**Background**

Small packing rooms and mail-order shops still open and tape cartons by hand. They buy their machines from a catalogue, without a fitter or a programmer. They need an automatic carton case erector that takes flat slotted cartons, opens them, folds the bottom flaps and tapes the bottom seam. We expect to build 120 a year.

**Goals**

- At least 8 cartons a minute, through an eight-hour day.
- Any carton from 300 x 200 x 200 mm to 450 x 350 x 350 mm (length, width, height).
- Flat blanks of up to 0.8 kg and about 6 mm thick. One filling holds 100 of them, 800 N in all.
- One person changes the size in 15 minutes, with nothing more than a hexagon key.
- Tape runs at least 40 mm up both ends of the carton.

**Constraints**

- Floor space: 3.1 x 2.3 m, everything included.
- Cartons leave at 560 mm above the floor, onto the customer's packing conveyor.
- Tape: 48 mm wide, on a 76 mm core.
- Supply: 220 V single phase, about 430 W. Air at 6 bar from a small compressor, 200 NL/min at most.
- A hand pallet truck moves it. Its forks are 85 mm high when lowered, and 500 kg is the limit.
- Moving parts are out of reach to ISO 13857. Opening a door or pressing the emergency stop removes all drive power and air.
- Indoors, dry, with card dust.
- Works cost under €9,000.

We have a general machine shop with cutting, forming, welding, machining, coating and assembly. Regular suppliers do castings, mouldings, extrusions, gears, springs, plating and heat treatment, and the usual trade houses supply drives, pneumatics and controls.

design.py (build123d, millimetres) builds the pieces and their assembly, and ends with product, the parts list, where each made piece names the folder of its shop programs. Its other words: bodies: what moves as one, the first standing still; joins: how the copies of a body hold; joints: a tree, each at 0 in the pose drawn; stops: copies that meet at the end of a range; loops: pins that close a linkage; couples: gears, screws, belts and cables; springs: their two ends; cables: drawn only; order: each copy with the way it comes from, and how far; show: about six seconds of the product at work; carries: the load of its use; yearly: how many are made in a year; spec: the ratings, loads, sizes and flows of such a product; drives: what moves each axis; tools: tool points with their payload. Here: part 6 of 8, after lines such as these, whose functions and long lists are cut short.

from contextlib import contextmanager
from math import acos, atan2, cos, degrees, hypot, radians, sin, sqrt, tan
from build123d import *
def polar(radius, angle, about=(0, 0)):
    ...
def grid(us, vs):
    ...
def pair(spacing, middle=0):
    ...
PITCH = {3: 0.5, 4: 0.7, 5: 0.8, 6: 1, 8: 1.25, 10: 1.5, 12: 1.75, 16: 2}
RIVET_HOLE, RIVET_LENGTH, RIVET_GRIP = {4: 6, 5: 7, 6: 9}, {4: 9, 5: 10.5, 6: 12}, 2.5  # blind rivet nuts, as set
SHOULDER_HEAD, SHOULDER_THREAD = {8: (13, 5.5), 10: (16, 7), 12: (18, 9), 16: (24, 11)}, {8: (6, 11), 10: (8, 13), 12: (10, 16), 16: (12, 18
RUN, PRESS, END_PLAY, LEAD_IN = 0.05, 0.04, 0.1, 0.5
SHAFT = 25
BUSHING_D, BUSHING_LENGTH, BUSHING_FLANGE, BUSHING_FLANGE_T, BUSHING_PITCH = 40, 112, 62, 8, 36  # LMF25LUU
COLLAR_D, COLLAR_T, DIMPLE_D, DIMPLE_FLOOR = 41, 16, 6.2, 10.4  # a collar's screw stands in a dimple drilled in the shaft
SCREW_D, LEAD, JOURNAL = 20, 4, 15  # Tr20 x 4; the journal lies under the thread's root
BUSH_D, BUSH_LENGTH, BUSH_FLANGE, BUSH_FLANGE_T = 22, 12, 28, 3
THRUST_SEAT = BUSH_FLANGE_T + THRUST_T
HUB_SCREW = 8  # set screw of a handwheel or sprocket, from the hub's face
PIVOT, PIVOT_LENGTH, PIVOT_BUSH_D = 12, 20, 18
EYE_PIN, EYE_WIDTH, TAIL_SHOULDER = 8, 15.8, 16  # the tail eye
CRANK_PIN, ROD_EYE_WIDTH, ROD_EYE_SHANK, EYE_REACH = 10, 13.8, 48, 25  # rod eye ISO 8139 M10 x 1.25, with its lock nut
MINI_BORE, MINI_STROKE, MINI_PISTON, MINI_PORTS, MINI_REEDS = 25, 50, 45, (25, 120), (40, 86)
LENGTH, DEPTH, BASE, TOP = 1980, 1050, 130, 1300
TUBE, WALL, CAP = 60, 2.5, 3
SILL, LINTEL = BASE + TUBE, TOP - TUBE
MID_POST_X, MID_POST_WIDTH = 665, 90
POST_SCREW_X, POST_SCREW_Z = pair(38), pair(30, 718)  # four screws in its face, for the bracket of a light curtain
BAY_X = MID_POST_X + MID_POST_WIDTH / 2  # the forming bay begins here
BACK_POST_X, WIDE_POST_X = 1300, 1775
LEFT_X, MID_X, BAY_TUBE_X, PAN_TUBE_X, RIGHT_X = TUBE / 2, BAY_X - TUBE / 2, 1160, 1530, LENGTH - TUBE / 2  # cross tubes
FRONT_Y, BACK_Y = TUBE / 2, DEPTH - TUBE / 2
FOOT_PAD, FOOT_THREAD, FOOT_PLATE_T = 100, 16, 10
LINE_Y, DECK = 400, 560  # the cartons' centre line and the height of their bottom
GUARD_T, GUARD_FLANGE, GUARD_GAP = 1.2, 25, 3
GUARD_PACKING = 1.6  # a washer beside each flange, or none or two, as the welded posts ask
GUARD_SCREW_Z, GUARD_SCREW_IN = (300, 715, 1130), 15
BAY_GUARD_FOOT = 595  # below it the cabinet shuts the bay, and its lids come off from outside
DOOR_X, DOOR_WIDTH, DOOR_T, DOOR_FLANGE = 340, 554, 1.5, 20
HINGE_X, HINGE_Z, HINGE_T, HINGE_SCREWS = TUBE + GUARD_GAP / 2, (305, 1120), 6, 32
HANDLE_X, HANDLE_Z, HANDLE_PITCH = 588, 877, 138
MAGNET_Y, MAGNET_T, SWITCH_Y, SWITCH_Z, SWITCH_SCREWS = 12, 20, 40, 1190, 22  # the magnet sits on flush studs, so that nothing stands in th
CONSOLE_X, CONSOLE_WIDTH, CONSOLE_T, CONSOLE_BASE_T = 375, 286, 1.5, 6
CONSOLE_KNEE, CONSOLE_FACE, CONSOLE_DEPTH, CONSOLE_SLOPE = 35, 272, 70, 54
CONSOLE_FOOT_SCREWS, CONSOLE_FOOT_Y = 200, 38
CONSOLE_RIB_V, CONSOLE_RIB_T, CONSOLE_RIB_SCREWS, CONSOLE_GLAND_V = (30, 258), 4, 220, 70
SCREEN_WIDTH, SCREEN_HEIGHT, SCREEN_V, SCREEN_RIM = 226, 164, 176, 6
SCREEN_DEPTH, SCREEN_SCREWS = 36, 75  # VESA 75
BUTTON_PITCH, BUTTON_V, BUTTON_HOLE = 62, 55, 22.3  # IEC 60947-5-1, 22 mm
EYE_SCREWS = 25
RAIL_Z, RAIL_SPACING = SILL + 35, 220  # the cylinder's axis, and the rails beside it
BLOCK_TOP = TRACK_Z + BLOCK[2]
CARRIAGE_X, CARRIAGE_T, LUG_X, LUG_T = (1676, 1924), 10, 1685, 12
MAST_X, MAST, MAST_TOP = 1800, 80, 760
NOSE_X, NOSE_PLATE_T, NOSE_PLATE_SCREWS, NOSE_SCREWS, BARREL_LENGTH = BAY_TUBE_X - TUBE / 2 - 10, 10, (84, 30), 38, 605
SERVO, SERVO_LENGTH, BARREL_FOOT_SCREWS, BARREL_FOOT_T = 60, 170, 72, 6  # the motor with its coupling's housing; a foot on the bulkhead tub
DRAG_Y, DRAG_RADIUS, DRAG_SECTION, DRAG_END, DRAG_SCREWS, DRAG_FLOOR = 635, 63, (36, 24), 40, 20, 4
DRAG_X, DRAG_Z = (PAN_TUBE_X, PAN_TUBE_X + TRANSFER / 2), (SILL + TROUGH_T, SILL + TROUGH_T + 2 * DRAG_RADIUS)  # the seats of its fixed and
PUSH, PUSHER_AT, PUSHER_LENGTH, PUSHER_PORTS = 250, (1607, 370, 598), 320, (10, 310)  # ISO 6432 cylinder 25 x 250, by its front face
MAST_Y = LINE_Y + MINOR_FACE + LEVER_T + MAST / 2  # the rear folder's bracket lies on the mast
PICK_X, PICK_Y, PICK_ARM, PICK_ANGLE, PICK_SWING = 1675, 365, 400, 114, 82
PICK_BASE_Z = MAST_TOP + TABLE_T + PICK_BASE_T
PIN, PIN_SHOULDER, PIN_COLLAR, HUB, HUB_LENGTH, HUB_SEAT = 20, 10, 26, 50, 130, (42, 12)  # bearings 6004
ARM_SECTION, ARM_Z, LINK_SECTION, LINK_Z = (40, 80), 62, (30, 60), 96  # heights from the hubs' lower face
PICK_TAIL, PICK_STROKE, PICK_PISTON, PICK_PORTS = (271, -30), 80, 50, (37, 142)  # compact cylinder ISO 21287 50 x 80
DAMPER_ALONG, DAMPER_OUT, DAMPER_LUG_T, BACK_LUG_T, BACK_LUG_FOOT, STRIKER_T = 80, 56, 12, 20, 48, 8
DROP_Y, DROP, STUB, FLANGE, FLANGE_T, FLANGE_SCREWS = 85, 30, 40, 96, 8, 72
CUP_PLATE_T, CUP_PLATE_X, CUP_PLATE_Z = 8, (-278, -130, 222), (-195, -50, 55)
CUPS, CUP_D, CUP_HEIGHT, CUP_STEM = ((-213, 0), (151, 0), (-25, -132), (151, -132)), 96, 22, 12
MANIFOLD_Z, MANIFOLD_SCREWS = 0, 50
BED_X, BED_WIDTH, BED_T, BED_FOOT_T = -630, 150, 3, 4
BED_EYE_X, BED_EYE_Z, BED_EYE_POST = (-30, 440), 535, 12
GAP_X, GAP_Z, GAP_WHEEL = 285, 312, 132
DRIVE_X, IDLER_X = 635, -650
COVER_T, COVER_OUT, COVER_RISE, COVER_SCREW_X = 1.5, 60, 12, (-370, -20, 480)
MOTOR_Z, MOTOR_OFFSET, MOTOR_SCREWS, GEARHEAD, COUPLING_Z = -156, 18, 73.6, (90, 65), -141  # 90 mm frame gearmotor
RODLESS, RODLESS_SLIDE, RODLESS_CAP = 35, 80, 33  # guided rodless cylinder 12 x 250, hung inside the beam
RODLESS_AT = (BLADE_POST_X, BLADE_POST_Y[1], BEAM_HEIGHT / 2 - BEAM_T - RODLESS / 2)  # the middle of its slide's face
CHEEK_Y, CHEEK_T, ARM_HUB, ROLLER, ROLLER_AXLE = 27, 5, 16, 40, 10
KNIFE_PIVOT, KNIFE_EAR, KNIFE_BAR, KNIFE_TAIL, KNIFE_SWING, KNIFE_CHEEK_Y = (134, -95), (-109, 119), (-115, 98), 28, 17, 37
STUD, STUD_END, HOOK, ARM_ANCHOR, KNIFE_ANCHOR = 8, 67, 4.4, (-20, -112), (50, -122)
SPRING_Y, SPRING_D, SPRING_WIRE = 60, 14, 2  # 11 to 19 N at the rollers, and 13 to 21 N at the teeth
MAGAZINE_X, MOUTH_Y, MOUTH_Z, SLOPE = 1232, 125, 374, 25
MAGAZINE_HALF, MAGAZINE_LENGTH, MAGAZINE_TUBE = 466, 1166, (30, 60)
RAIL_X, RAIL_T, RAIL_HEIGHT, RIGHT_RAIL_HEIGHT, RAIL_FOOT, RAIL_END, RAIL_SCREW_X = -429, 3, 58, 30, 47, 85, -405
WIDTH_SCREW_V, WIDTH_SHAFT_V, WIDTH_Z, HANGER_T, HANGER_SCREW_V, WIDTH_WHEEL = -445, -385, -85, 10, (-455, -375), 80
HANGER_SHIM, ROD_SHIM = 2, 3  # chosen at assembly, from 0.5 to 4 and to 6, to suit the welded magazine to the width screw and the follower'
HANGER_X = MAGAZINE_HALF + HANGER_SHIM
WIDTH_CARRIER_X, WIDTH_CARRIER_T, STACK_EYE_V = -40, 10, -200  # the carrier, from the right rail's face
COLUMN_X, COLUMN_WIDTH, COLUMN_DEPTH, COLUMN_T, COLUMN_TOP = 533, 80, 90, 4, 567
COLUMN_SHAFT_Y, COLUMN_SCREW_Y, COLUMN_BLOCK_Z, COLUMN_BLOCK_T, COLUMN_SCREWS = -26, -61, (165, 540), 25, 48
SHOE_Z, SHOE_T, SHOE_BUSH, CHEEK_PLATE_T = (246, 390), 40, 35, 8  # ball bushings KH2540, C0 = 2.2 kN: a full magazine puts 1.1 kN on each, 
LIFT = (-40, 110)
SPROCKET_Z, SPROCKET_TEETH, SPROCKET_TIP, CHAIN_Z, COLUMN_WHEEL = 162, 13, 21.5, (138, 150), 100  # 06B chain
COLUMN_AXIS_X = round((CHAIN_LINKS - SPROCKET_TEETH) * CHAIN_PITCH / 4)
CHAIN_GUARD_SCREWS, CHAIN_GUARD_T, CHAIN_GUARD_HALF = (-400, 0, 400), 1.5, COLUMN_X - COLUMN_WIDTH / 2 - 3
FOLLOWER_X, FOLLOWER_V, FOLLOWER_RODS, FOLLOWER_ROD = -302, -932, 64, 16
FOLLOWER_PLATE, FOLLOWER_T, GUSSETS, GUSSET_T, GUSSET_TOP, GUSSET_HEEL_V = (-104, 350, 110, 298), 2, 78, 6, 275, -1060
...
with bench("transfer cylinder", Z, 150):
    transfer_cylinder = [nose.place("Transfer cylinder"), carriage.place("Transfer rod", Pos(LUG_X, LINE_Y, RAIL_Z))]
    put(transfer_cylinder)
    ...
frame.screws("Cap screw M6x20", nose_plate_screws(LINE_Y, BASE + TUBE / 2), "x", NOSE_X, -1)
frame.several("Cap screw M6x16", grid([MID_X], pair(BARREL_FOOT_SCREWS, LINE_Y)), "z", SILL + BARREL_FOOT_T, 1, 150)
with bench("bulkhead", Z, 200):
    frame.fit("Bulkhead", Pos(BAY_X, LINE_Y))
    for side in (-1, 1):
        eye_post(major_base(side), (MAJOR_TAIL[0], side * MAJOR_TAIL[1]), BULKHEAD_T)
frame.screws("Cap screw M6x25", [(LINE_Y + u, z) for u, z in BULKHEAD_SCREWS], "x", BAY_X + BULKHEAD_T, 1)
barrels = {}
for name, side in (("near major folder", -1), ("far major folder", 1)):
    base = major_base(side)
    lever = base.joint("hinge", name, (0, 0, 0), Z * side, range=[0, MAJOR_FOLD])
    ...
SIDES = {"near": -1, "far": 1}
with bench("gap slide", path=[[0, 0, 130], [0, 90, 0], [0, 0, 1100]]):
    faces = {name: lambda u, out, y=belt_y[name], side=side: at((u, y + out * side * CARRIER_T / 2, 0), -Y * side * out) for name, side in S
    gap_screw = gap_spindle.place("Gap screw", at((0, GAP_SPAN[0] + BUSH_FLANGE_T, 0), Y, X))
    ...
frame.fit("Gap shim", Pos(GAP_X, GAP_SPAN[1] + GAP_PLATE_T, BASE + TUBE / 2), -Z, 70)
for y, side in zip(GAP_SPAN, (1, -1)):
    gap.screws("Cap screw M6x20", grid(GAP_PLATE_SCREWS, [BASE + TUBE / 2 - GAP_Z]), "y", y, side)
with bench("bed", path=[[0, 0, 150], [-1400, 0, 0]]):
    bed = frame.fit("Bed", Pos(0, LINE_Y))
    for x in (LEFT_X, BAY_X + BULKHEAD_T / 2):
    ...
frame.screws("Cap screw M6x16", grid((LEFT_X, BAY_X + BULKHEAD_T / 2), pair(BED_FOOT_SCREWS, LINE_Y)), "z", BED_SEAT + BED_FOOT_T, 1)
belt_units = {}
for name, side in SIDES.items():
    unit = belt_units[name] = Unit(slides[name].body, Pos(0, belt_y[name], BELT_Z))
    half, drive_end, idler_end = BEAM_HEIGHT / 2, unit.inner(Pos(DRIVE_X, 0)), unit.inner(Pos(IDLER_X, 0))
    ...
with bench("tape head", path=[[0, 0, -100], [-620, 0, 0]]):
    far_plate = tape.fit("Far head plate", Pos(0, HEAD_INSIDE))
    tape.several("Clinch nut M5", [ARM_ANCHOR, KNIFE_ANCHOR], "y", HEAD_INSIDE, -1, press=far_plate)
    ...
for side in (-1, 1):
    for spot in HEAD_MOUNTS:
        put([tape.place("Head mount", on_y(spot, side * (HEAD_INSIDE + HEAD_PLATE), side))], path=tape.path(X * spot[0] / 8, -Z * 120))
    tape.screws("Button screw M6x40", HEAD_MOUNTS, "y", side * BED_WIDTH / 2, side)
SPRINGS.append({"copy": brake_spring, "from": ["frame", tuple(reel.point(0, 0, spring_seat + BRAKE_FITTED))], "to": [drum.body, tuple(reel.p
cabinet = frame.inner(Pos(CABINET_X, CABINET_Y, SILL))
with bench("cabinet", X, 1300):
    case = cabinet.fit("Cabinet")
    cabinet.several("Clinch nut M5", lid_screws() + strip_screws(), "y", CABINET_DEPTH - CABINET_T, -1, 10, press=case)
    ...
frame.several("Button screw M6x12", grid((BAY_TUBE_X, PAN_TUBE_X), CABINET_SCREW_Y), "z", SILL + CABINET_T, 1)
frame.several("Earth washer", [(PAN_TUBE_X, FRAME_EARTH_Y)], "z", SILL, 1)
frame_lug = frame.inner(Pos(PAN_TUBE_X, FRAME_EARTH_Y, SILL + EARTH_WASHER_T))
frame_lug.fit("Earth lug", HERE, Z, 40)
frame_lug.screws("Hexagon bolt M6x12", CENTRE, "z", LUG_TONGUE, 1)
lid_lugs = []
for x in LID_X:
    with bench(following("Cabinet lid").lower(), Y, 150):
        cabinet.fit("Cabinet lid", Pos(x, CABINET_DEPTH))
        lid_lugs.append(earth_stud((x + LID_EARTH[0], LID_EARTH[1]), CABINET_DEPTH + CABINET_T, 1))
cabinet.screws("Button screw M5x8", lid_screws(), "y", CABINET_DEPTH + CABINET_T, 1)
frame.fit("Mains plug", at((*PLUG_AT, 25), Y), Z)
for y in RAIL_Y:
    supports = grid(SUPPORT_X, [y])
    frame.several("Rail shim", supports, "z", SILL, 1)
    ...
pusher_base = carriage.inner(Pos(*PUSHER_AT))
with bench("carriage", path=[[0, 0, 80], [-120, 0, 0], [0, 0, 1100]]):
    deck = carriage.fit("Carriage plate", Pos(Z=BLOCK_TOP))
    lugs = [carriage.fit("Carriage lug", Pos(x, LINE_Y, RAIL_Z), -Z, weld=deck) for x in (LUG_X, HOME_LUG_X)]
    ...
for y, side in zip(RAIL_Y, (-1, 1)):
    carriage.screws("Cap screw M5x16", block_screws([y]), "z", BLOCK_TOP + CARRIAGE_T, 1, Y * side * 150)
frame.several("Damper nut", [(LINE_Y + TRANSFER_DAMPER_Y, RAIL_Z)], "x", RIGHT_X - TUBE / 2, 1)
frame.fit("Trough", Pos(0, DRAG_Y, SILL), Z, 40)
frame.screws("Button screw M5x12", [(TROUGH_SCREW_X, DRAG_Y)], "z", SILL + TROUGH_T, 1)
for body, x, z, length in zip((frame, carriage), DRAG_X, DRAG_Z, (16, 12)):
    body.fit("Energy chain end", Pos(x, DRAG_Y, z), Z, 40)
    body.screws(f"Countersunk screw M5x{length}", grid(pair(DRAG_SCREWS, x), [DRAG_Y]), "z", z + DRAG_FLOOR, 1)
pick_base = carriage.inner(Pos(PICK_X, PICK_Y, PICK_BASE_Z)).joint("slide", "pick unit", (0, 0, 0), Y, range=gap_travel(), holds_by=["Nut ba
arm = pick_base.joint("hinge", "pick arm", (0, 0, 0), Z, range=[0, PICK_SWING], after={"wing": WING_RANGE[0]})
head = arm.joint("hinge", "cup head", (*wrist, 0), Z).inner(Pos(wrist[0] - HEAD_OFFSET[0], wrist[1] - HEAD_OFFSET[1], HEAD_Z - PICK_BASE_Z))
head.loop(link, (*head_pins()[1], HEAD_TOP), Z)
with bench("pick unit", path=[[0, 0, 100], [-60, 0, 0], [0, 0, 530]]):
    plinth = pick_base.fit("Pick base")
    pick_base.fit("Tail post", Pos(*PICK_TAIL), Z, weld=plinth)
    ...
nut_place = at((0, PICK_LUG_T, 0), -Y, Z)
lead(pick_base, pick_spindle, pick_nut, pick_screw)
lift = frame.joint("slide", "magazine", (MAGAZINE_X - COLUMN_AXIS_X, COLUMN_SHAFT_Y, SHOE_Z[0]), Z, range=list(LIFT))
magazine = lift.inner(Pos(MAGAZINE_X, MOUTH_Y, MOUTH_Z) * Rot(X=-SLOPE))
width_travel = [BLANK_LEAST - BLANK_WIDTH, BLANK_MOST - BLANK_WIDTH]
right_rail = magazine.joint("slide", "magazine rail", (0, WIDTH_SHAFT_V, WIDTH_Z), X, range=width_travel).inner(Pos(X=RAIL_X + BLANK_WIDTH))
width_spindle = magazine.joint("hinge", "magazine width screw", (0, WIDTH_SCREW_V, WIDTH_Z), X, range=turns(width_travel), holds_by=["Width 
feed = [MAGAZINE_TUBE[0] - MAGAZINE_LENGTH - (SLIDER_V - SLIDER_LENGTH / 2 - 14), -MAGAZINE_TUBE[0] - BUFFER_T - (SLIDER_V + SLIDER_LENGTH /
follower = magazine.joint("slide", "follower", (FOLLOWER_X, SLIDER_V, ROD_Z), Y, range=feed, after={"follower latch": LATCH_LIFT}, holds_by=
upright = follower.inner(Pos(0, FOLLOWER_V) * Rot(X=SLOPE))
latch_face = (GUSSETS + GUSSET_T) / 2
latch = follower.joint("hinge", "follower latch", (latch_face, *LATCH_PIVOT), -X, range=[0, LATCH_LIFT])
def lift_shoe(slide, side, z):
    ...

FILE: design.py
with bench("magazine", Z, 480):
    mouth = magazine.fit("Mouth beam", Pos(0, -MAGAZINE_TUBE[0] / 2, ROD_Z))
    sides = [magazine.fit("Magazine side", Pos(side * (MAGAZINE_HALF - MAGAZINE_TUBE[0] / 2), 0, ROD_Z), X * side, weld=mouth) for side in (-1, 1)]
    rear_beam = magazine.fit("Rear beam", Pos(0, MAGAZINE_TUBE[0] / 2 - MAGAZINE_LENGTH, ROD_Z), -Y, weld=sides)
    for side, tube in zip((-1, 1), sides):
        magazine.several("Beam cap", [(MAGAZINE_TUBE[0] / 2 - MAGAZINE_LENGTH, ROD_Z)], "x", side * (MAGAZINE_HALF - CAP), side, weld=rear_beam)
        magazine.several("Beam cap", [(side * (MAGAZINE_HALF - MAGAZINE_TUBE[0] / 2), ROD_Z)], "y", -CAP, 1, weld=tube)
        lift.fit("Lift cheek", Pos(MAGAZINE_X + side * (MAGAZINE_HALF + CHEEK_PLATE_T / 2), 0), X * side, weld=tube)
    magazine.fit("Latch catch", Pos(FOLLOWER_X + latch_face + LATCH_T / 2, CATCH_V), Z, weld=rear_beam)
    for tube, only in ((mouth, 0), (rear_beam, 0), *zip(sides, (-1, 1))):
        magazine.rivet(tube, only)
    with bench("follower", magazine.way(Z)):
        slider = follower.fit("Slider plate", Pos(Z=SLIDER_TOP))
        gussets = [upright.fit(piece, Pos(X=x), follower.way(Z), weld=slider) for piece, x in zip(("Gusset", "Latch gusset"), pair(GUSSETS))]
        upright.fit("Follower plate", HERE, Y, weld=gussets)
        blocks = [follower.fit("Follower block", at((x, SLIDER_V, ROD_Z), Z, Y), -Z) for x in pair(FOLLOWER_RODS)]
        follower.screws("Button screw M5x16", slider_screws(), "z", SLIDER_TOP, 1)
        latch_pin = follower.fit("Latch pin", at((latch_face - GUSSET_T, *polar(LATCH_PIN, 0, LATCH_PIVOT)), X), X, 20, press=gussets[1])
        hook = latch.fit("Latch", Pos(latch_face + 0.2, *LATCH_PIVOT), X, 30)
        follower.fit("Latch screw", at((latch_face, *LATCH_PIVOT), X), X, 20)
        ends, stud_foot = [], KNIFE_CHEEK_Y + CHEEK_T
        for body, piece, spot, level, length, way in ((latch, "Latch stud", latch_studs()[0], latch_face + 0.2, 25, Z), (follower, "Spring stud", latch_studs()[1], latch_face, 30, -Z)):
            body.several(piece, [spot], "x", level + LATCH_T * (body is latch), 1)
            body.screws(f"Button screw M5x{length}", [spot], "x", level + STUD_END - stud_foot, 1)
            ends.append(point("x", spot, latch_face + SPRING_Y - stud_foot) + way * HOOK)
        spring = follower.fit("Latch spring", Pos(ends[0]), X, 30)
        SPRINGS.append({"copy": spring, "from": [follower.body, tuple(follower.point(ends[1]))], "to": [latch.body, tuple(follower.point(ends[0]))]})
        rods = magazine.several("Follower rod", grid(pair(FOLLOWER_RODS, FOLLOWER_X), [ROD_Z]), "y", MAGAZINE_TUBE[0] - MAGAZINE_LENGTH + ROD_SHIM, 1, 200)
        rod_buffers = [magazine.several("Follower buffer", [(x, ROD_Z)], "y", -MAGAZINE_TUBE[0] - BUFFER_T, 1, press=rod)[0] for x, rod in zip(pair(FOLLOWER_RODS, FOLLOWER_X), rods)]
    for x in pair(FOLLOWER_RODS, FOLLOWER_X):
        magazine.fit("Rod shim", at((x, MAGAZINE_TUBE[0] - MAGAZINE_LENGTH, ROD_Z), Y), -Z, 50)
    for v, side, length in ((0, 1, 16), (-MAGAZINE_LENGTH, -1, 20)):
        magazine.several(f"Cap screw M8x{length}", grid(pair(FOLLOWER_RODS, FOLLOWER_X), [ROD_Z]), "y", v - side * (MAGAZINE_TUBE[0] - WALL), side, 50)
    with bench("left rail", path=[tuple(magazine.way(Z) * 20), tuple(magazine.way(Y) * 260), tuple(magazine.way(Z) * 100)]):
        rail = magazine.fit("Left rail", Pos(X=RAIL_X))
        magazine.fit("Rail lip", Pos(X=RAIL_X + RAIL_FOOT / 2 + 3), Y, weld=rail)
        magazine.several("Stack eye", [(STACK_EYE_V, RAIL_HEIGHT - 24)], "x", RAIL_X - RAIL_T, -1)
        magazine.screws("Countersunk screw M3x10", grid(pair(EYE_SCREWS, STACK_EYE_V), [RAIL_HEIGHT - 24]), "x", RAIL_X, 1)
    magazine.screws("Countersunk screw M4x12", rail_screws(), "z", RAIL_T, 1)  # flush, since the blanks slide over them
    with bench("right rail", magazine.way(Z), 150):
        rail = right_rail.fit("Right rail", Pos(Z=END_PLAY))
        right_rail.fit("Rail lip", Pos(-RAIL_FOOT / 2 - 3, 0, END_PLAY), Y, weld=rail)
        right_rail.fit("Width carrier", Pos(X=WIDTH_CARRIER_X), -Z, weld=rail)
        carrier_face = WIDTH_CARRIER_X + WIDTH_CARRIER_T
        width_bushing = right_rail.bushing(at((carrier_face, WIDTH_SHAFT_V, WIDTH_Z), -X))
    nut_place = at((carrier_face, WIDTH_SCREW_V, WIDTH_Z), -X)
    width_screw = width_spindle.place("Width screw", at((BUSH_FLANGE_T - HANGER_X, WIDTH_SCREW_V, WIDTH_Z), X, -Z))
    width_nut = right_rail.place("Width nut", nut_place)
    put([width_screw, width_nut], X, 980)
    right_rail.nut_screws(nut_place)
    magazine.fit("Width shaft", at((-HANGER_X, WIDTH_SHAFT_V, WIDTH_Z), X, -Z), X, 960)
    for side, x, end in zip((-1, 1), width_collars(), width_travel):
        place = at((x, WIDTH_SHAFT_V, WIDTH_Z), X * side, -Z)
        stops("magazine rail", (end, width_bushing, magazine.fit("Stop collar", place, X * side, 320)))
        magazine.collar_screw(place)
        magazine.fit("Hanger shim", Pos(X=side * (HANGER_X - HANGER_SHIM / 2)), X * side, 30)
        with bench(following("Hanger").lower(), X * side, 80):
            hanger = magazine.fit("Hanger", Pos(X=side * (HANGER_X + HANGER_T / 2)))
            magazine.bush(at((side * HANGER_X, WIDTH_SCREW_V, WIDTH_Z), X * side), hanger)
        magazine.screws("Button screw M6x25", grid(HANGER_SCREW_V, [ROD_Z]), "x", side * (HANGER_X + HANGER_T), side)
        magazine.screws("Button screw M8x20", [(WIDTH_SHAFT_V, WIDTH_Z)], "x", side * (HANGER_X + HANGER_T), side)
    width_spindle.hub("Width handwheel", at((HANGER_X + BUSH_LENGTH + 1, WIDTH_SCREW_V, WIDTH_Z), X, -Z))
    lead(right_rail, width_spindle, width_nut, width_screw)
    spindles, sprockets = [], []
    for name, side in (("left", -1), ("right", 1)):
        post, slide = (body.inner(Pos(MAGAZINE_X + side * COLUMN_AXIS_X, 0)) for body in (frame, lift))
        level = lambda z: at((0, 0, z), Z * -side, X * -side)
        spindle = post.joint("hinge", f"{name} lift screw", (0, COLUMN_SCREW_Y, SILL), Z, **({"range": turns(LIFT), "holds_by": ["Column nut-1", "Column screw-1"]} if side < 0 else {}))
        blocks_z, floor = COLUMN_BLOCK_Z, Pos(0, COLUMN_SCREW_Y, COLUMN_BLOCK_Z[0] + COLUMN_BLOCK_T)
        upper_shoe, nut_place = lift_shoe(slide, side, SHOE_Z[1]), Pos(0, COLUMN_SCREW_Y, SHOE_Z[1])
        column_screw = spindle.place("Column screw", floor * Pos(Z=THRUST_SEAT))
        column_nut = slide.place("Column nut", nut_place)
        put([column_screw, column_nut], -Z, 320)
        slide.nut_screws(nut_place)
        lower_shoe = lift_shoe(slide, side, SHOE_Z[0])
        thrust_bearing(post, spindle, floor, -Z)
        post.fit("Column shaft", at((0, COLUMN_SHAFT_Y, blocks_z[0]), Z, X * -side), Z, 300)
        place = at((0, COLUMN_SHAFT_Y, SHOE_Z[0] + LIFT[0] - COLLAR_T), Z, X * -side)
        collar = post.fit("Stop collar", place, -Z, 130)
        post.collar_screw(place)
        for z, way in zip(blocks_z, (-1, 1)):
            with bench(f"{name} block at {z}", Z * way, 90):
                block = post.fit("Column block", level(z + COLUMN_BLOCK_T / 2))
                post.bush(at((0, COLUMN_SCREW_Y, z + COLUMN_BLOCK_T * (way < 0)), Z * way), block)
            post.set_screw(at((0, COLUMN_SHAFT_Y, z + COLUMN_BLOCK_T / 2), Z, X * -side), SHAFT / 2, 20)
        sprockets.append(spindle.hub("Sprocket", at((0, COLUMN_SCREW_Y, SPROCKET_Z), -Z, X)))
        spindles.append(spindle)
        if side < 0:  # both screws lift, turning alike, but only one is coupled to the slide
            lead(lift, spindle, column_nut, column_screw)
            stops("magazine", (LIFT[0], lower_shoe, collar), (LIFT[1], upper_shoe, block))
for side in (-1, 1):
    frame.screws("Button screw M5x12", [(MAGAZINE_X + side * (COLUMN_AXIS_X - u), z) for u, z in column_screws()], "y", -COLUMN_DEPTH, -1)
chain = frame.place("Lift chain", Pos(MAGAZINE_X, COLUMN_SCREW_Y))
put([chain], in_place="wound")  # it is laid round the sprockets and shut with its connecting link
COUPLES.append({"follows": spindles[1].body, "drive": spindles[0].body, "between": sprockets, "belt": chain})
with bench("chain guard", -Y, 160):
    chain_guard = frame.fit("Chain guard", Pos(MAGAZINE_X, 0))
    frame.fit("Chain strip", Pos(MAGAZINE_X, COLUMN_SCREW_Y, BASE + CHAIN_GUARD_T), Z, 20, glue=chain_guard)
frame.screws("Button screw M6x12", grid([MAGAZINE_X + u for u in CHAIN_GUARD_SCREWS], [FRONT_Y]), "z", SILL + CHAIN_GUARD_T, 1)
spindles[0].hub("Column handwheel", Pos(0, COLUMN_SCREW_Y, COLUMN_TOP + 1))
stops("follower", (feed[0], slider, rear_beam), (feed[1], blocks[0], rod_buffers[0]))
stops("follower latch", (0, hook, latch_pin), (LATCH_LIFT, hook, latch_pin))

# ---- Top guide and blank bar
rise = [LIFT_FOOT_Z + LIFT_BLOCK_T - (LIFT_PLATE_Z + LIFT_PLATE_T + SLEEVE_Z[0]), LINTEL - GUIDE_Z - GUIDE_TUBE - BAR]
guide = frame.joint("slide", "top guide", (LIFT_SHAFT_X[1], LIFT_Y, LIFT_PLATE_Z), Z, range=rise)
guide_spindle = frame.joint("hinge", "top guide screw", (LIFT_SCREW_X, LIFT_Y, TOP), Z, range=turns(rise), holds_by=["Guide nut-1", "Guide screw-1"])
middle, bar_z, plate_top = GUIDE_Z + GUIDE_TUBE / 2, GUIDE_Z + GUIDE_TUBE + BAR / 2, LIFT_PLATE_Z + LIFT_PLATE_T
with bench("lift foot", Y, 120):
    lift_foot = frame.fit("Lift foot", Pos(Z=LIFT_FOOT_Z))
    frame.bush(at((LIFT_SCREW_X, LIFT_Y, LIFT_FOOT_Z + LIFT_BLOCK_T), -Z), lift_foot)
frame.several("Cap screw M6x75", grid(LIFT_FOOT_SCREW_X, [LIFT_FOOT_Z + LIFT_BLOCK_T / 2]), "y", LIFT_FOOT_Y - LIFT_FOOT_RECESS[1], 1, 90)
thrust_bearing(frame, guide_spindle, Pos(LIFT_SCREW_X, LIFT_Y, LIFT_FOOT_Z + LIFT_BLOCK_T), Z)
with bench("top guide", path=[[0, 0, -30], [-1700, 0, 0]]):
    near_rail = guide.fit("Near guide rail", Pos(0, GUIDE_Y[0], middle))
    cross = [guide.fit("Guide cross tube", Pos(x, 0, middle), Y, weld=near_rail) for x in GUIDE_CROSS_X]
    far_rail = guide.fit("Far guide rail", Pos(0, GUIDE_Y[1], middle), Y, weld=cross)
    guide.fit("Guide pan", Pos(Z=GUIDE_Z), -Z, weld=[near_rail, far_rail])
    guide.fit("Lift plate", Pos(Z=LIFT_PLATE_Z), -Y, weld=near_rail)
    bar = guide.fit("Blank bar", Pos(0, BAR_Y, bar_z), Z, weld=near_rail)
    for end, side in enumerate((-1, 1)):
        for rail, y in zip((near_rail, far_rail), GUIDE_Y):
            guide.several("Guide plug", [(y, middle)], "x", GUIDE_X[end], side, 15, press=rail)
        guide.several("Bar plug", [(BAR_Y, bar_z)], "x", BAR_X[end], side, press=bar)
    for x in LIFT_SHAFT_X:
        seat = guide.inner(Pos(x, LIFT_Y, plate_top))
        with bench(following("Lift sleeve").lower(), Z, 120):
            lift_sleeve = seat.fit("Lift sleeve")
            for z, way in ((SLEEVE_Z[0], -Z), (SLEEVE_Z[1] - SLEEVE_BUSHING[1], Z)):
                seat.fit("Sleeve bushing", Pos(Z=z), way, 70, press=lift_sleeve)
        seat.screws("Cap screw M5x16", sleeve_screws(), "z", BUSHING_FLANGE_T, 1)

frame.several("Lift shaft", grid(LIFT_SHAFT_X, [LIFT_Y]), "z", LIFT_FOOT_Z, 1, 620)
frame.fit("Lift head", Pos(Z=LIFT_HEAD_Z), Z)
frame.screws("Cap screw M6x75", grid(LIFT_HEAD_SCREW_X, [LIFT_HEAD_Z + LIFT_BLOCK_T / 2]), "y", LIFT_BLOCK_Y, 1)
for z, length in ((LIFT_FOOT_Z, 10), (LIFT_HEAD_Z, 12)):
    frame.screws(f"Set screw M6x{length}", grid(LIFT_SHAFT_X, [z + LIFT_BLOCK_T / 2]), "y", LIFT_Y + SHAFT / 2 + length, 1)
toward_door = Vector(polar(1, 243))
nut_place = at((LIFT_SCREW_X, LIFT_Y, plate_top), -Z, Y)
guide_screw = guide_spindle.place("Guide screw", at((LIFT_SCREW_X, LIFT_Y, LIFT_FOOT_Z + LIFT_BLOCK_T + THRUST_SEAT), Z, toward_door))
guide_nut = guide.place("Guide nut", nut_place)
put([guide_screw, guide_nut], Z, 620)
guide.nut_screws(nut_place)
frame.fit("Block shim", Pos(Z=TOP), Z)
with bench("screw block", Z):
    block = frame.fit("Screw block", Pos(Z=SCREW_BLOCK_Z))
    frame.bush(Pos(LIFT_SCREW_X, LIFT_Y, SCREW_BLOCK_Z), block)
frame.floating_screws("Cap screw M6x45", grid([MID_X], SCREW_BLOCK_SCREW_Y), SCREW_BLOCK_Z + SCREW_BLOCK[4])
guide_spindle.hub("Guide handwheel", at((LIFT_SCREW_X, LIFT_Y, SCREW_BLOCK_Z + SCREW_BLOCK[4] + 5), Z, toward_door))
lead(guide, guide_spindle, guide_nut, guide_screw)
stops("top guide", (rise[0], lift_sleeve, lift_foot), (rise[1], bar, top_mid_tube))
for x, look in zip(CLAMP_X, ("Bright {}", "{}", "{}")):
    clamp = guide.inner(Pos(x, BAR_Y, bar_z))
    clamp.fit(look.format("finger clamp").capitalize(), at((0, 0, 0), -Y), Y, 50)
    clamp.fit("Finger", Pos(0, -BAR / 2 - 0.2), -Y)
    clamp.screws("Button screw M4x10", grid([0], pair(CLAMP_SCREWS)), "y", -BAR / 2 - 0.2 - FINGER_T, -1)
    clamp.fit(look.format("clamp knob").capitalize(), Pos(Z=BAR / 2), Z, 30)

# ---- Console
console = frame.inner(Pos(CONSOLE_X, 0, TOP))
console_face = console.inner(Pos(Z=CONSOLE_KNEE) * Rot(X=CONSOLE_SLOPE))
with bench("console", Z):
    shell = console.fit("Console shell")
    sides = [console.fit("Console side", Pos(side * (CONSOLE_WIDTH - CONSOLE_T) / 2, 0), X * side, weld=shell) for side in (-1, 1)]
    console.fit("Console base", HERE, -Z, weld=[shell, *sides])
    for v in CONSOLE_RIB_V:
        console_face.fit("Console rib", Pos(0, v, -CONSOLE_DEPTH), -Z, weld=sides)
    console_face.fit("Touchscreen", Pos(0, SCREEN_V), Z)
    console_face.fit("Screen strap", Pos(0, SCREEN_V), -Z)
    console_face.screws("Button screw M4x8", grid(pair(SCREEN_SCREWS), [SCREEN_V]), "z", -SCREEN_DEPTH - 2, -1)
    button_spots = [(BUTTON_PITCH * (k - 1.5), BUTTON_V) for k in range(4)]
    for piece, spot in zip(("Stop button", "Reset button", "Start button", "Emergency stop"), button_spots):
        console_face.fit(piece, Pos(*spot), Z, 50)
    console_face.several("Button nut", button_spots, "z", -CONSOLE_T, -1, 120)
    with bench("console back", console_face.way(-Z), 40):
        console_face.fit("Console back", Pos(Z=-CONSOLE_DEPTH))
        console_face.several("Cable gland", [(0, CONSOLE_GLAND_V)], "z", -CONSOLE_DEPTH - CONSOLE_T, -1)
        console_face.several("Gland nut", [(0, CONSOLE_GLAND_V)], "z", -CONSOLE_DEPTH, 1)
    console_face.screws("Button screw M4x8", grid(pair(CONSOLE_RIB_SCREWS), CONSOLE_RIB_V), "z", -CONSOLE_DEPTH - CONSOLE_T, -1)
console.several("Cap screw M6x10", grid(pair(CONSOLE_FOOT_SCREWS), [CONSOLE_FOOT_Y]), "z", -WALL, -1, 75)

# ---- Guards and door
for piece, opening, foot, place in (
        ("Back guard", DOOR_WIDTH + 2 * GUARD_GAP, SILL, Pos(DOOR_X, DEPTH) * Rot(Z=180)),
        ("Bay guard", BACK_POST_X - TUBE / 2 - BAY_X, BAY_GUARD_FOOT, Pos((BAY_X + BACK_POST_X - TUBE / 2) / 2, DEPTH) * Rot(Z=180)),
        ("Wide bay guard", RIGHT_X - BACK_POST_X - TUBE, BAY_GUARD_FOOT, Pos((BACK_POST_X + RIGHT_X) / 2, DEPTH) * Rot(Z=180)),
        ("End guard", DEPTH - 2 * TUBE, SILL, Pos(LENGTH, DEPTH / 2) * Rot(Z=90))):
    panel = frame.inner(place)
    panel.fit(piece, HERE, -Y, 150)
    for side in (-1, 1):
        for z in guard_screws(foot):
            panel.fit("Packing washer", at((side * opening / 2, GUARD_SCREW_IN, z), X * -side), -Y, 30)
            panel.screws("Button screw M6x12", [(GUARD_SCREW_IN, z)], "x", side * (opening / 2 - GUARD_PACKING - GUARD_T), -side,
                         *[Z * 400] * (z < BAY_GUARD_FOOT), X * -side * 60, Y * 70, Z * 700)
frame.screws("Button screw M5x10", grid([MID_POST_X + u for u in POST_SCREW_X], POST_SCREW_Z), "y", 0, -1)
door_switch = frame.fit("Door switch", Pos(BAY_X - MID_POST_WIDTH, SWITCH_Y, SWITCH_Z), -X)
frame.screws("Cap screw M4x40", grid([SWITCH_Y], pair(SWITCH_SCREWS, SWITCH_Z)), "x", BAY_X - MID_POST_WIDTH - 32, -1)
door = frame.joint("hinge", "door", (HINGE_X, -HINGE_T, HINGE_Z[0]), -Z, range=[0, 180])  # the switch's magnet keeps it shut
with bench("door", -Y, 200):
    leaf = door.fit("Door", Pos(DOOR_X, 0))
    door.several("Clinch nut M5", door_hinge_screws(1), "y", DOOR_T, 1, press=leaf)
    door.fit("Door handle", Pos(HANDLE_X, 0, HANDLE_Z), -Y)
    door.screws("Button screw M6x12", grid([HANDLE_X], pair(HANDLE_PITCH, HANDLE_Z)), "y", DOOR_T, 1)
    door.fit("Wheel bezel", Pos(GAP_X, 0, GAP_Z), -Y)
    door.screws("Button screw M4x6", bezel_screws((GAP_X, GAP_Z)), "y", DOOR_T, 1)
    put([door.place("Magnet stud", at((DOOR_X + DOOR_WIDTH / 2, MAGNET_Y, z), -X), press=leaf) for z in pair(SWITCH_SCREWS, SWITCH_Z)], X, 40)
    door_magnet = door.fit("Door magnet", Pos(DOOR_X + DOOR_WIDTH / 2 - DOOR_T, 0, SWITCH_Z), -X, 40)
    door.several("Magnet nut", grid([MAGNET_Y], pair(SWITCH_SCREWS, SWITCH_Z)), "x", DOOR_X + DOOR_WIDTH / 2 - DOOR_T - MAGNET_T, -1, 15)
    for z in HINGE_Z:
        hinge = [frame.place("Hinge leaf", Pos(HINGE_X, -HINGE_T, z) * Rot(Y=180)), door.place("Hinge flap", Pos(HINGE_X, -HINGE_T, z))]
        put(hinge, -Y, 30)
    door.screws("Countersunk screw M5x12", door_hinge_screws(1), "y", -HINGE_T, -1)
frame.screws("Countersunk screw M5x16", door_hinge_screws(-1), "y", -HINGE_T, -1)
stops("door", (0, door_magnet, door_switch), (180, *hinge))

# ==== Cables and air tubes

def to(**levels):
    return levels


def run(unit, start, *moves):
    """A way on one body, in the unit's own frame: from a spot, each move changes the coordinates that it names."""
    corners = [Vector(start)]
    for move in moves:
        corners.append(Vector(*(move.get(axis, level) for axis, level in zip("xyz", corners[-1]))))
    return unit.body, [unit.point(corner) for corner in corners]


def socket(unit, spot, way):
    """The last few millimetres, into a terminal or port that faces that way."""
    return unit.body, [unit.point(Vector(spot) + way * 2), unit.point(spot)]


def cable(diameter, finish, *runs):
    """Corners are rounded to four diameters; between two runs the cable hangs free."""
    through = []
    for body, corners in runs:
        legs = [b - a for a, b in zip(corners, corners[1:])]
        ways = [leg.normalized() for leg in legs]
        spots = [(corners[0], ways[0])]
        for k, corner in enumerate(corners[1:-1]):
            room = min(legs[k].length * (0.49 if k else 0.95), legs[k + 1].length * (0.49 if k < len(legs) - 2 else 0.95))
            reach = min(room, max(10, 4 * diameter * tan(radians(ways[k].get_angle(ways[k + 1]) / 2))))
            spots += [(corner - ways[k] * reach, ways[k]), (corner + ways[k + 1] * reach, ways[k + 1])]
        spots = spots * (legs[0].length > 3) + [(corners[-1], ways[-1])]
        through += [[body, [round(v, 2) for v in spot], [round(v, 4) for v in way]] for spot, way in spots]
    CABLES.append({"d": diameter, "finish": finish, "through": through})


def air(*runs):
    cable(6, "black plastic", *runs)


def signal(*runs):
    cable(4, "dark grey plastic", *runs)


def terminal(name, across, side, copy=0):
    """A spot on the upper (1) or the lower (-1) terminals of a device on the rails, in the cabinet's frame."""
    row, places, _, height, _ = DEVICES[name]
    return (places[copy] if isinstance(places, tuple) else places) + across, DEVICE_Y + 14, DIN_Z[row] + side * height / 2


def throttle(name, k):
    return socket(barrels[name], (MINI_PORTS[k], 0, 24), Z)


def reeds(name):
    return socket(barrels[name], (MINI_REEDS[0] + 10, 0, 19), Z)


DEVICE_Y = CABINET_T + COVER_RISE + PANEL_T
TERMINAL_Y, TERMINAL_Z = CABINET_Y + DEVICE_Y + DEVICES["Terminal strip"][4], SILL + DIN_Z[0]

# ---- Mains, and the wiring in the cabinet
mains_y, mains_z = CABINET_Y + MAINS_AT[0], SILL + MAINS_AT[1]
cable(9, "black rubber", run(frame, (*PLUG_AT, 25), to(y=PLUG_AT[1] - 60), to(y=mains_y - 10, z=200), to(y=mains_y, z=mains_z), to(x=CABINET_X + CABINET_LENGTH - 40)))
sheath = (CABINET_LENGTH - 40, *MAINS_AT)
for core, finish in ((-6, "brown plastic"), (6, "blue plastic")):
    pole = (CABINET_LENGTH - 42, ISOLATOR_AT[0], ISOLATOR_AT[1] + core)
    cable(3, finish, run(cabinet, (sheath[0], MAINS_AT[0], MAINS_AT[1] + core / 3), to(x=1110), to(y=pole[1] + 5, z=pole[2]), to(x=pole[0])))
    top = terminal("Breaker", 1.5 * core, 1)
    cable(3, finish, run(cabinet, (pole[0], pole[1] - 5, pole[2]), to(x=1100 + core), to(y=top[1], z=392 - core / 2), to(x=top[0]), to(z=top[2])))
    for k, (name, copy) in enumerate((("Power supply", 0), ("Contactor", 0), ("Contactor", 1), ("Servo drive", 0))):
        start, end = terminal("Breaker", 1.5 * core, -1), terminal(name, core - 4, -1, copy)
        cable(3, finish, run(cabinet, (start[0], start[1] + 5 * k, start[2]), to(z=200 + core / 2), to(x=end[0]), to(z=end[2])))
clamp_of = lambda k, side: terminal("Earth terminals", EARTH_CLAMP * (k - 4.5), side)
end = clamp_of(9, -1)
cable(3, "green plastic", run(cabinet, (sheath[0], MAINS_AT[0] + 2, MAINS_AT[1]), to(x=EARTH_AT[0] + 20), to(z=260), to(y=end[1]), to(z=88), to(x=end[0]), to(z=end[2])))
for k, lug, way in ((8, cabinet_lug, (to(z=140), to(y=end[1], z=82))), (7, frame_lug, (to(x=830, z=6), to(y=end[1], z=76))),
                    (6, lid_lugs[1], (to(z=40), to(x=900), to(y=end[1], z=70))), (0, lid_lugs[0], (to(z=40), to(x=560), to(y=end[1], z=70)))):
    start, clamp_at = lug.point(LUG_REACH, 0, 2.3) - cabinet.point(0, 0, 0), clamp_of(k, -1)
    cable(3, "green plastic", run(cabinet, start, *way, to(x=clamp_at[0]), to(z=clamp_at[2])))
for k, (name, across) in enumerate((("Power supply", -16), ("Power supply", 8), ("Servo drive", 14))):  # the supply's case, its 0 V, and the drive
    (x, y, z), end = terminal(name, across, -1), clamp_of(k, 1)
    cable(3, "green plastic", run(cabinet, (x, y + 8, z), to(z=174 + 6 * k), to(x=end[0]), to(z=end[2])))
for k, (start, end) in enumerate(((("Power supply", 10, 1), ("Controller", -60, 1)), (("Power supply", -10, 1), ("Safety relay", -5, 1)), (("Controller", 60, 1), ("Contactor", -10, 1, 0)),
                                  (("Controller", 45, 1), ("Contactor", -10, 1, 1)), (("Controller", -40, 1), ("Servo drive", 10, 1)), (("Safety relay", -5, 1), ("Controller", 30, 1)),
                                  (("Safety relay", 5, 1), ("Contactor", 10, 1, 0)), (("Safety relay", 5, 1), ("Contactor", 10, 1, 1)), (("Safety relay", -5, 1), ("Servo drive", -10, 1)))):
    start, end = terminal(*start), terminal(*end)
    cable(4, "dark blue plastic", run(cabinet, (start[0], start[1] + 5 * (k + 1), start[2]), to(z=378), to(x=end[0]), to(z=end[2])))
(x, y, z), end = terminal("Power supply", 14, -1), terminal("Fuse terminals", 0, 1)
cable(4, "dark blue plastic", run(cabinet, (x, y - 7, z), to(z=end[2] + 25), to(x=end[0]), to(z=end[2])))
for k in (-1, 1):
    start, end = terminal("Fuse terminals", 4 * k, -1), terminal("Terminal strip", -90 - 4 * k, -1)
    cable(3, "dark blue plastic", run(cabinet, start, to(z=start[2] - 20 + 4 * k), to(x=end[0]), to(z=end[2])))
for start, diameter in ((("Controller", -50, -1), 7), (("Controller", -20, -1), 7), (("Safety relay", 0, -1), 6), (("Contactor", 14, -1, 0), 6), (("Contactor", 14, -1, 1), 6)):
    x, y, z = terminal(*start)
    cable(diameter, "dark blue plastic", run(cabinet, (x, y - 7, z), to(z=terminal("Terminal strip", 0, 1)[2])))
cable(5, "grey plastic", run(cabinet, (CABINET_LENGTH + 42, AIR_UNIT_AT[0] - 39, AIR_UNIT_AT[1] + 58), to(z=AIR_UNIT_AT[1] + 78), to(x=CABINET_LENGTH + 70, y=AIR_GLAND_AT[0]), to(z=AIR_GLAND_AT[1]),
                             to(x=1040), to(y=110), to(x=885), to(y=TERMINAL_Y - CABINET_Y)))


def into_cabinet(k):
    """Through a gland in the left end, to the terminals."""
    y, z = LEFT_GLANDS[k]
    return to(y=CABINET_Y + y), to(x=CABINET_X + 60), to(x=CABINET_X + 330, y=CABINET_Y + 115 + 13 * k, z=SILL + 30), to(x=CABINET_X + 485 + 22 * k), to(z=TERMINAL_Z), to(y=TERMINAL_Y)


def along_base(k, x, y):
    """Beside the bulkhead tube, and up to a gland."""
    return to(x=x), to(y=y), to(z=SILL + LEFT_GLANDS[k][1]), *into_cabinet(k)


# ---- Motors, console
terminal_box = (DRIVE_X - MOTOR_OFFSET - 66, 0, MOTOR_Z - GEARHEAD[1] - 75)
cable(8, "black rubber", run(belt_units["near"], terminal_box, to(z=terminal_box[2] - 20)), run(frame, (590, 210, 180), to(x=644), *along_base(0, 644, 725)[1:]))
cable(8, "black rubber", run(belt_units["far"], terminal_box, to(z=terminal_box[2] - 10)), run(frame, (590, 680, 230), to(y=740), to(x=600, z=SILL + LEFT_GLANDS[2][1], y=760), *into_cabinet(2)))
drive_x, _, drive_z = cabinet.point(*terminal("Servo drive", 0, -1))
cable(9, "orange plastic", run(frame, (NOSE_X - BARREL_LENGTH - SERVO_LENGTH + 25, LINE_Y + SERVO / 2 + 15, RAIL_Z), to(y=745), to(x=550), to(y=CABINET_Y + LEFT_GLANDS[7][0], z=280), to(x=660),
                               to(x=700, z=SILL + LEFT_GLANDS[7][1]), to(x=CABINET_X + 60), to(x=CABINET_X + 330, y=CABINET_Y + 80, z=drive_z - 40), to(x=drive_x), to(z=drive_z)))
gland = console_face.point(0, CONSOLE_GLAND_V, -CONSOLE_DEPTH + 8)
behind = console_face.point(0, CONSOLE_GLAND_V, -CONSOLE_DEPTH - 95)
cable(9, "light grey plastic", run(frame, gland, to(y=behind.Y, z=behind.Z), to(x=MID_X - 35, z=LINTEL + 35), to(y=DEPTH - TUBE - 5), to(z=SILL + LEFT_GLANDS[5][1]), *into_cabinet(5)))
sheath = (0, CONSOLE_GLAND_V, 8 - CONSOLE_DEPTH)
for (u, v), pole in grid(button_spots, (-1, 1)):
    cable(1.5, "dark blue plastic", run(console_face, (u / 40, sheath[1] + pole, sheath[2]), to(z=-54), to(x=u, y=v + 5 * pole), to(z=-42)))
for pole in (-1, 1):
    cable(2, "dark blue plastic", run(console_face, (pole, sheath[1] + 3, sheath[2]), to(z=-52), to(x=8 * pole, y=125), to(z=-SCREEN_DEPTH)))
cable(5, "yellow plastic", run(frame, (BAY_X - MID_POST_WIDTH - 6, SWITCH_Y, SWITCH_Z - 25), to(z=SILL + 6), to(y=110), to(z=150), to(y=160), to(x=630, y=200), *along_base(1, 630, 700)[1:]))
eye_y = LINE_Y - BED_WIDTH / 2 + BED_T + BED_EYE_POST + 5.5
for k, x in enumerate(BED_EYE_X):
    signal(run(frame, (x, eye_y, BED_EYE_Z - 10), to(z=490 + 6 * k), to(x=505 + 6 * k), to(z=140 + 6 * k), *along_base(3 + k, 612 - 6 * k, 760 - 12 * k)))
signal(run(magazine, (RAIL_X - RAIL_T - 5.5, STACK_EYE_V + 16.5, RAIL_HEIGHT - 24), to(y=-150), to(y=-110, z=4), to(y=11), to(z=-70)),
       run(frame, (760, 230, SILL + 5), to(x=620), to(z=135), *along_base(6, 620, 775)[1:]))

# ---- Air and reed switches of the frame's cylinders
island_x, island_z, valve_y = CABINET_X + FRAME_ISLAND[0], SILL + FRAME_ISLAND[1], CABINET_Y - 52
valve = lambda k, port: (island_x + VALVE_PITCH * (k - 2), valve_y, island_z + 36 * port - 18)
sensor_input = lambda k: (valve(k, 0)[0], CABINET_Y - 11, island_z - 28)
outlet = lambda k: (CABINET_X + CABINET_LENGTH + 42, CABINET_Y + AIR_UNIT_AT[0] - 55, SILL + AIR_UNIT_AT[1] + 12 * k)
round_corner = to(y=CABINET_Y + 62), to(x=LENGTH - 15, y=CABINET_Y + 20), to(y=CABINET_Y - 55)
cable(10, "blue plastic", run(frame, outlet(-1), *round_corner, to(x=LENGTH - 130, z=island_z + 90), to(x=LENGTH - 260, y=CABINET_Y - 11, z=island_z + 50), to(x=island_x + 240), to(x=island_x + 140, z=island_z + 12), to(x=island_x + 65)))
cable(9, "grey plastic", run(frame, (island_x - 65, CABINET_Y - 11, island_z + 14), to(x=island_x - 135), to(y=CABINET_Y - 72, z=SILL + FRONT_GLANDS[0][1]), to(x=CABINET_X + FRONT_GLANDS[0][0]),
                             to(y=CABINET_Y + 105), to(x=CABINET_X + 300, z=SILL + 180), to(x=CABINET_X + 645), to(z=TERMINAL_Z), to(y=TERMINAL_Y)))
for k, name in ((4, "near major folder"), (3, "far major folder")):
    for port, line in enumerate((throttle(name, 0), throttle(name, 1), reeds(name))):
        end, x = line[1][-1], valve(k, 0)[0] + 7 * port - 7
        under = (to(y=600, x=x, z=185 - 8 * port), to(y=end.Y), *([to(z=end.Z)] if end.Z > 230 else []))
        start = (valve(k, port), to(y=660)) if port < 2 else (sensor_input(k), to(z=165), to(y=660))
        (air if port < 2 else signal)(run(frame, *start, *under, to(x=end.X + 40, z=end.Z)), line)
for port, line in enumerate((throttle("front minor folder", 0), throttle("front minor folder", 1), reeds("front minor folder"))):
    end, y = line[1][-1], 585 - 10 * port
    start = (valve(2, port), to(y=650), to(x=810, y=y, z=258)) if port < 2 else (sensor_input(2), to(z=198), to(x=830, y=690), to(x=800, y=y, z=258))
    (air if port < 2 else signal)(run(frame, *start, to(x=end.X), to(y=LINE_Y + 58), to(z=end.Z - 26)), line)
for k, (name, side) in enumerate(SIDES.items()):
    for port, along in enumerate((6, 13, -8)):
        x, y, lane = rodless_screws(-side)[1][0] + along, rodless_screws(-side)[1][1], 3 * k + port
        start = (valve(k, port), to(y=668 - 8 * lane)) if port < 2 else (sensor_input(k), to(z=195), to(y=668 - 8 * lane))
        under = to(x=770), to(x=730, z=200), to(x=620), to(x=560, z=165), to(x=394 + 8 * port), to(y=LINE_Y + side * 75), to(z=210)
        (air if port < 2 else signal)(run(frame, *start, *under), run(belt_units[name], (394 + 8 * port, y, -250), to(z=-160), to(x=x, z=-90), to(z=RODLESS_AT[2] - RODLESS / 2)))

# ---- The energy chain to the carriage, and what it feeds
deck_z, loop_x = BLOCK_TOP + CARRIAGE_T, CABINET_X + FRONT_GLANDS[1][0]
valve = lambda k, port: (CARRIAGE_ISLAND[0] + VALVE_PITCH * (k - 2), CARRIAGE_ISLAND[1] + 36 * port - 18, deck_z + 52)
sensor_input = lambda k: (valve(k, 0)[0], CARRIAGE_ISLAND[1] - 28, deck_z + 11)
(fixed_x, moving_x), (fixed_z, moving_z) = [x + DRAG_END / 2 for x in DRAG_X], [z + DRAG_SECTION[1] / 2 for z in DRAG_Z]
into_chain = lambda k: (to(y=DRAG_Y - 5 * k, z=fixed_z), to(x=fixed_x + 10))
onto_island = lambda x, k: run(carriage, (moving_x + 10, DRAG_Y - 5 * k, moving_z), to(x=x), to(y=CARRIAGE_ISLAND[1] + 14 * k), to(z=deck_z + 11), to(x=CARRIAGE_ISLAND[0] - 65))
cable(22, "black plastic", run(frame, (fixed_x, DRAG_Y, fixed_z), to(x=fixed_x + 10)), run(carriage, (moving_x + 10, DRAG_Y, moving_z), to(x=moving_x)))  # the chain's links
cable(9, "grey plastic", run(frame, (loop_x + 30, TERMINAL_Y, TERMINAL_Z), to(y=TERMINAL_Y + 70), to(x=loop_x, z=SILL + FRONT_GLANDS[1][1]), to(y=692), to(x=loop_x - 150), *into_chain(-1)), onto_island(1690, -1))
cable(8, "blue plastic", run(frame, outlet(1), *round_corner, to(x=LENGTH - 140, y=CABINET_Y - 11, z=330), to(x=loop_x - 170), *into_chain(1)), onto_island(1705, 1))
for port, line in enumerate((throttle("rear minor folder", 0), throttle("rear minor folder", 1), reeds("rear minor folder"))):
    end = line[1][-1]
    start = (valve(0, port), to(z=350 + 20 * port), to(x=end.X, y=335, z=430)) if port < 2 else (sensor_input(0), to(y=325), to(z=360), to(x=end.X, y=340, z=420))
    (air if port < 2 else signal)(run(carriage, *start, to(z=end.Z - 30)), line)
for port, spot in enumerate(((PICK_PORTS[0], -7, 38), (PICK_PORTS[1], -7, 38), (60, -32, 16))):
    x = 1890 - 10 * port
    start = (valve(3, port), to(z=350 + 10 * port)) if port < 2 else (sensor_input(3), to(y=325), to(z=370))
    line = socket(barrels["pick arm"], spot, -Y)
    (air if port < 2 else signal)(run(carriage, *start, to(x=x, y=420), to(y=612), to(z=PICK_BASE_Z - 10)),
                                  run(Unit(pick_base.body), (x, 500, PICK_BASE_Z + 40), to(y=460, z=PICK_BASE_Z + 6), to(y=420), to(y=385, z=line[1][-1].Z - 25)), line)
for port, (x, z) in enumerate(((PUSHER_PORTS[0], -24), (PUSHER_PORTS[1], -24), (PUSH + 30, -19))):
    end = pusher_base.point(x, 0, z)
    start = (valve(4, port), to(z=335 + 70 * port), to(x=1870 + 30 * port, y=340 + 30 * port, z=450)) if port < 2 else (sensor_input(4), to(y=325), to(z=440), to(x=end.X, y=end.Y, z=500))
    (air if port < 2 else signal)(run(carriage, *start, *([to(z=540), to(x=end.X, y=end.Y)], [to(x=end.X, z=500)], [])[port], to(z=end.Z)))
mast_face = MAST_Y - MAST / 2 - 10
air(run(carriage, valve(2, 1), to(z=345), to(x=1850, y=mast_face - 8, z=410), to(z=560), to(x=MAST_X + 15, y=mast_face, z=600), to(z=EJECTOR_Z - 35)))
signal(run(carriage, sensor_input(2), to(y=315), to(z=420), to(x=1862, y=mast_face, z=540), to(z=EJECTOR_Z), to(x=MAST_X + 32)))

# ---- Under the main link to the cup head
beam = arm.inner(Rot(Z=PICK_ANGLE))
under_link = PIN_SHOULDER + ARM_Z - ARM_SECTION[1] / 2 - 4

manifold = lambda side, z: (12 * side, DROP_Y + DROP / 2 + 9, MANIFOLD_Z + z)
for port, line in enumerate((throttle("wing", 0), throttle("wing", 1), reeds("wing"), socket(head, manifold(1, 14), X))):
    side, y = 8 * port - 12, 362 + 8 * port
    start = ((valve(1, 0), to(z=345), to(y=310), to(z=700)), (valve(1, 1), to(z=360), to(x=MAST_X, y=322), to(z=708)), (sensor_input(1), to(y=300), to(z=716)),
             ((MAST_X - 32, mast_face, EJECTOR_Z), to(x=1740), to(z=712)))[port]
    end = line[1][-1] - head.point(0, 0, 0)
    onward = (to(x=175), to(x=end.X, y=end.Y), to(z=end.Z + 8)) if port < 3 else (to(x=110), to(x=50, y=end.Y, z=end.Z), to(x=30))
    (signal if port == 2 else air)(run(carriage, *start, to(x=1615, y=y), to(z=745)), run(beam, (150, side, under_link), to(x=300), to(z=0)), run(head, (205, 66 + 8 * port, -9), *onward), line)
for (x, z), side, level in zip(CUPS, (-1, 1, -1, 1), (0, 0, -14, -14)):
    end = manifold(side, level)
    below = (to(y=end[1] + 20), to(x=80 * side), to(y=end[1], z=end[2])) if z < 0 else (to(y=60), to(x=60 * side), to(x=40 * side, y=end[1], z=end[2]))
    air(run(head, (x, 34 - CUP_PLATE_T, z), *below, to(x=end[0])))


# ==== Materials, finishes and bought parts

STEEL, SHEET, GALVANISED, STAINLESS = "mild steel S235", "steel DC01", "galvanised steel DX51D", "stainless steel 304"
TURNING_STEEL, C45, SHAFT_STEEL, TOOL_STEEL, SPRING_STEEL = "free-cutting steel 11SMnPb30", "steel C45", "hardened shaft steel", "tool steel O1", "spring steel"
ALUMINIUM, BRONZE, BRASS, SPRING_STRIP = "aluminium 6061-T6", "phosphor bronze", "brass C360", "stainless spring steel 301"
WHITE, LIGHT_GREY, GREY, DARK_GREY, BLACK, VIOLET = "#f3f3f2 paint", "#dededd paint", "#bfbfbf paint", "#4a4a4a paint", "#1b1b1d paint", "#3a1d8c paint"
ZINC, ZINC_SHEET, BLACKENED, CHROME, BRIGHT, BRUSHED = "zinc steel", "zinc steel", "blackened steel", "chrome", "steel", "stainless steel"
ANODISED, BLACK_ANODISED, BARE_ALUMINIUM = "aluminium", "black anodised aluminium", "aluminium"

MINI_CYLINDER = "air cylinder ISO 6432 25 x 50, cushioned, with rod eye ISO 8139 M10 x 1.25, throttles and two reed switches"
PUSHER_CYLINDER = "air cylinder ISO 6432 25 x 250, cushioned, short end cap, with throttles and a reed switch"
PICK_CYLINDER = "compact air cylinder ISO 21287 50 x 80, rod end M16 x 1.5, with swivel flange MP6 and rod eye ISO 8139 of 16 mm bore, throttles and two reed switches"
GUIDE_CYLINDER = "guided rodless air cylinder 12 x 250, cushioned, both ports at one end, with throttles and two reed switches"
TRANSFER_CYLINDER = "electric cylinder size 40 x 500, ball screw 16 x 10, servo motor 220 V 200 W with absolute encoder, rod extended 35, with foot"
GEARMOTOR = "geared induction motor 220 V 90 W, 25:1, with capacitor and thermal cut-out"
THRUST_BEARING = "thrust ball bearing 51102, 15 x 28 x 9, greased"
GAP_SCREW_SET = "self-locking lead screw Tr20 x 4, left and right hand, with two bronze nuts"
GUIDE_SCREW_SET, COLUMN_SCREW_SET, WIDTH_SCREW_SET, PICK_SCREW_SET = (f"self-locking lead screw Tr20 x 4, {length} long, with bronze nut" for length in (665, 462, 995, 230))
CAM_FOLLOWER = "cam follower KR26, sealed, with hexagon socket"


def male(d, start, end, pitch=None):
    return [{"male": True, "d": d, "pitch": pitch or PITCH[d], "from": [0, 0, start], "to": [0, 0, end]}]


def female(d, spots, axis, start, end, pitch=None):
    return [{"male": False, "d": d, "pitch": pitch or PITCH[d], "from": tuple(point(axis, s, start)), "to": tuple(point(axis, s, end))} for s in spots]


def made(folder, material, finish=None, **words):
    return {"folder": folder, "material": material, "finish": finish or material, **words}


def bought(name, finish, grams, threads=None, **words):
    return {"bought": name, "finish": finish, "grams": grams, **({"threads": threads} if threads else {}), **words}


def along_x(d, pitch, start, end):
    return [{"male": True, "d": d, "pitch": pitch, "from": [start, 0, 0], "to": [end, 0, 0]}]


def shoulder(diameter, length, grams):
    thread, reach = SHOULDER_THREAD[diameter]
    return bought(f"shoulder screw ISO 7379 {diameter} x {length}, with locking patch", BLACKENED, grams, male(thread, 0, -reach))


def blind_nut(size, grams):
    return bought(f"blind rivet nut M{size}, steel, knurled, flush head", ZINC, grams, female(size, CENTRE, "z", -RIVET_GRIP, -RIVET_LENGTH[size]))


DAMPER_THREAD = female(14, CENTRE, "x", 0, DAMPER_LUG_T, 1.5)
HUB_THREAD = female(6, [(0, HUB_SCREW)], "x", 15, JOURNAL / 2)

PIECES = {
    "Screw bush": made("screw_bush", BRONZE),
    "Thrust washer": bought(THRUST_BEARING, "steel", 9),
    "Thrust race": bought(THRUST_BEARING, "steel", 14),
    "Large washer": bought("hardened clamping washer DIN 6340 6.4 x 17 x 3", BLACKENED, 4.6),
    "Stop collar": made("stop_collar", TURNING_STEEL, BLACKENED),
    "Pivot bush": made("pivot_bush", BRONZE),
    "Crank spacer": made("crank_spacer", BRASS),
    "Crank washer": {"bought": "ISO7089 M8", "finish": ZINC},
    "Eye post": made("eye_post", TURNING_STEEL, ZINC),
    "Ball bushing": bought("flanged linear ball bushing LMF25LUU", "steel", 540),
    "Gap nut": bought(GAP_SCREW_SET, "bronze", 150),
    "Guide nut": bought(GUIDE_SCREW_SET, "bronze", 150),
    "Column nut": bought(COLUMN_SCREW_SET, "bronze", 150),
    "Width nut": bought(WIDTH_SCREW_SET, "bronze", 150),
    "Mini cylinder": bought(MINI_CYLINDER, "aluminium", 240),
    "Mini rod": bought(MINI_CYLINDER, "chrome", 130),
    "Pivot screw": shoulder(PIVOT, PIVOT_LENGTH, 42),
    "Pivot nut": {"bought": "ISO4035 M10", "finish": ZINC},
    "Crank screw": shoulder(CRANK_PIN, EYE_REACH, 28),
    "Tail screw": shoulder(EYE_PIN, TAIL_SHOULDER, 13),
    "Rivet nut M4": blind_nut(4, 1.1),
    "Rivet nut M5": blind_nut(5, 1.6),
    "Rivet nut M6": blind_nut(6, 3.2),
    "Clinch nut M5": {"bought": "CLINCH M5"},
    "Photo eye": bought("diffuse photoelectric sensor 24 V PNP, 11 x 20 x 31", "black plastic", 20, female(3, grid(pair(EYE_SCREWS), [0]), "z", 0, 11)),
    "Front base rail": made("front_base_rail", STEEL, WHITE),
    "Back base rail": made("back_base_rail", STEEL, WHITE),
    "Cross tube": made("cross_tube", STEEL, WHITE),
    "Bulkhead tube": made("bulkhead_tube", STEEL, WHITE),
    "Bay tube": made("bay_tube", STEEL, WHITE),
    "Pan tube": made("pan_tube", STEEL, WHITE),
    "End tube": made("end_tube", STEEL, WHITE),
    "Bed tube": made("bed_tube", STEEL, WHITE),
    "Top mid tube": made("top_mid_tube", STEEL, WHITE),
    "Stringer": made("stringer", STEEL, WHITE),
    "Hinge post": made("hinge_post", STEEL, WHITE),
    "Guard post": made("guard_post", STEEL, WHITE),
    "Back post": made("back_post", STEEL, WHITE),
    "Corner post": made("corner_post", STEEL, WHITE),
    "Front mid post": made("front_mid_post", STEEL, WHITE),
    "Back mid post": made("back_mid_post", STEEL, WHITE),
    "Front top rail": made("front_top_rail", STEEL, WHITE),
    "Back top rail": made("back_top_rail", STEEL, WHITE),
    "End top rail": made("end_top_rail", STEEL, WHITE),
    "Tube cap": made("tube_cap", STEEL, WHITE),
    "Foot plate": made("foot_plate", STEEL, WHITE),
    "Floor pan": made("floor_pan", STEEL, WHITE),
    "Wide post": made("wide_post", STEEL, WHITE),
    "Levelling foot": bought("levelling foot M16 x 120, pad 100", "chrome", 520, male(FOOT_THREAD, 45, 165)),
    "Nut M16": {"bought": "ISO4032 M16"},
    "Door": made("door", SHEET, WHITE),
    "Wheel bezel": made("wheel_bezel", ALUMINIUM, BLACK_ANODISED),
    "Back guard": made("back_guard", SHEET, WHITE),
    "Bay guard": made("bay_guard", SHEET, WHITE),
    "Wide bay guard": made("wide_bay_guard", SHEET, WHITE),
    "End guard": made("end_guard", SHEET, WHITE),
    "Packing washer": {"bought": "ISO7089 M6", "finish": ZINC},
    "Hinge leaf": bought("door hinge 50 x 50, die-cast zinc", "chrome", 45),
    "Hinge flap": bought("door hinge 50 x 50, die-cast zinc", "chrome", 35),
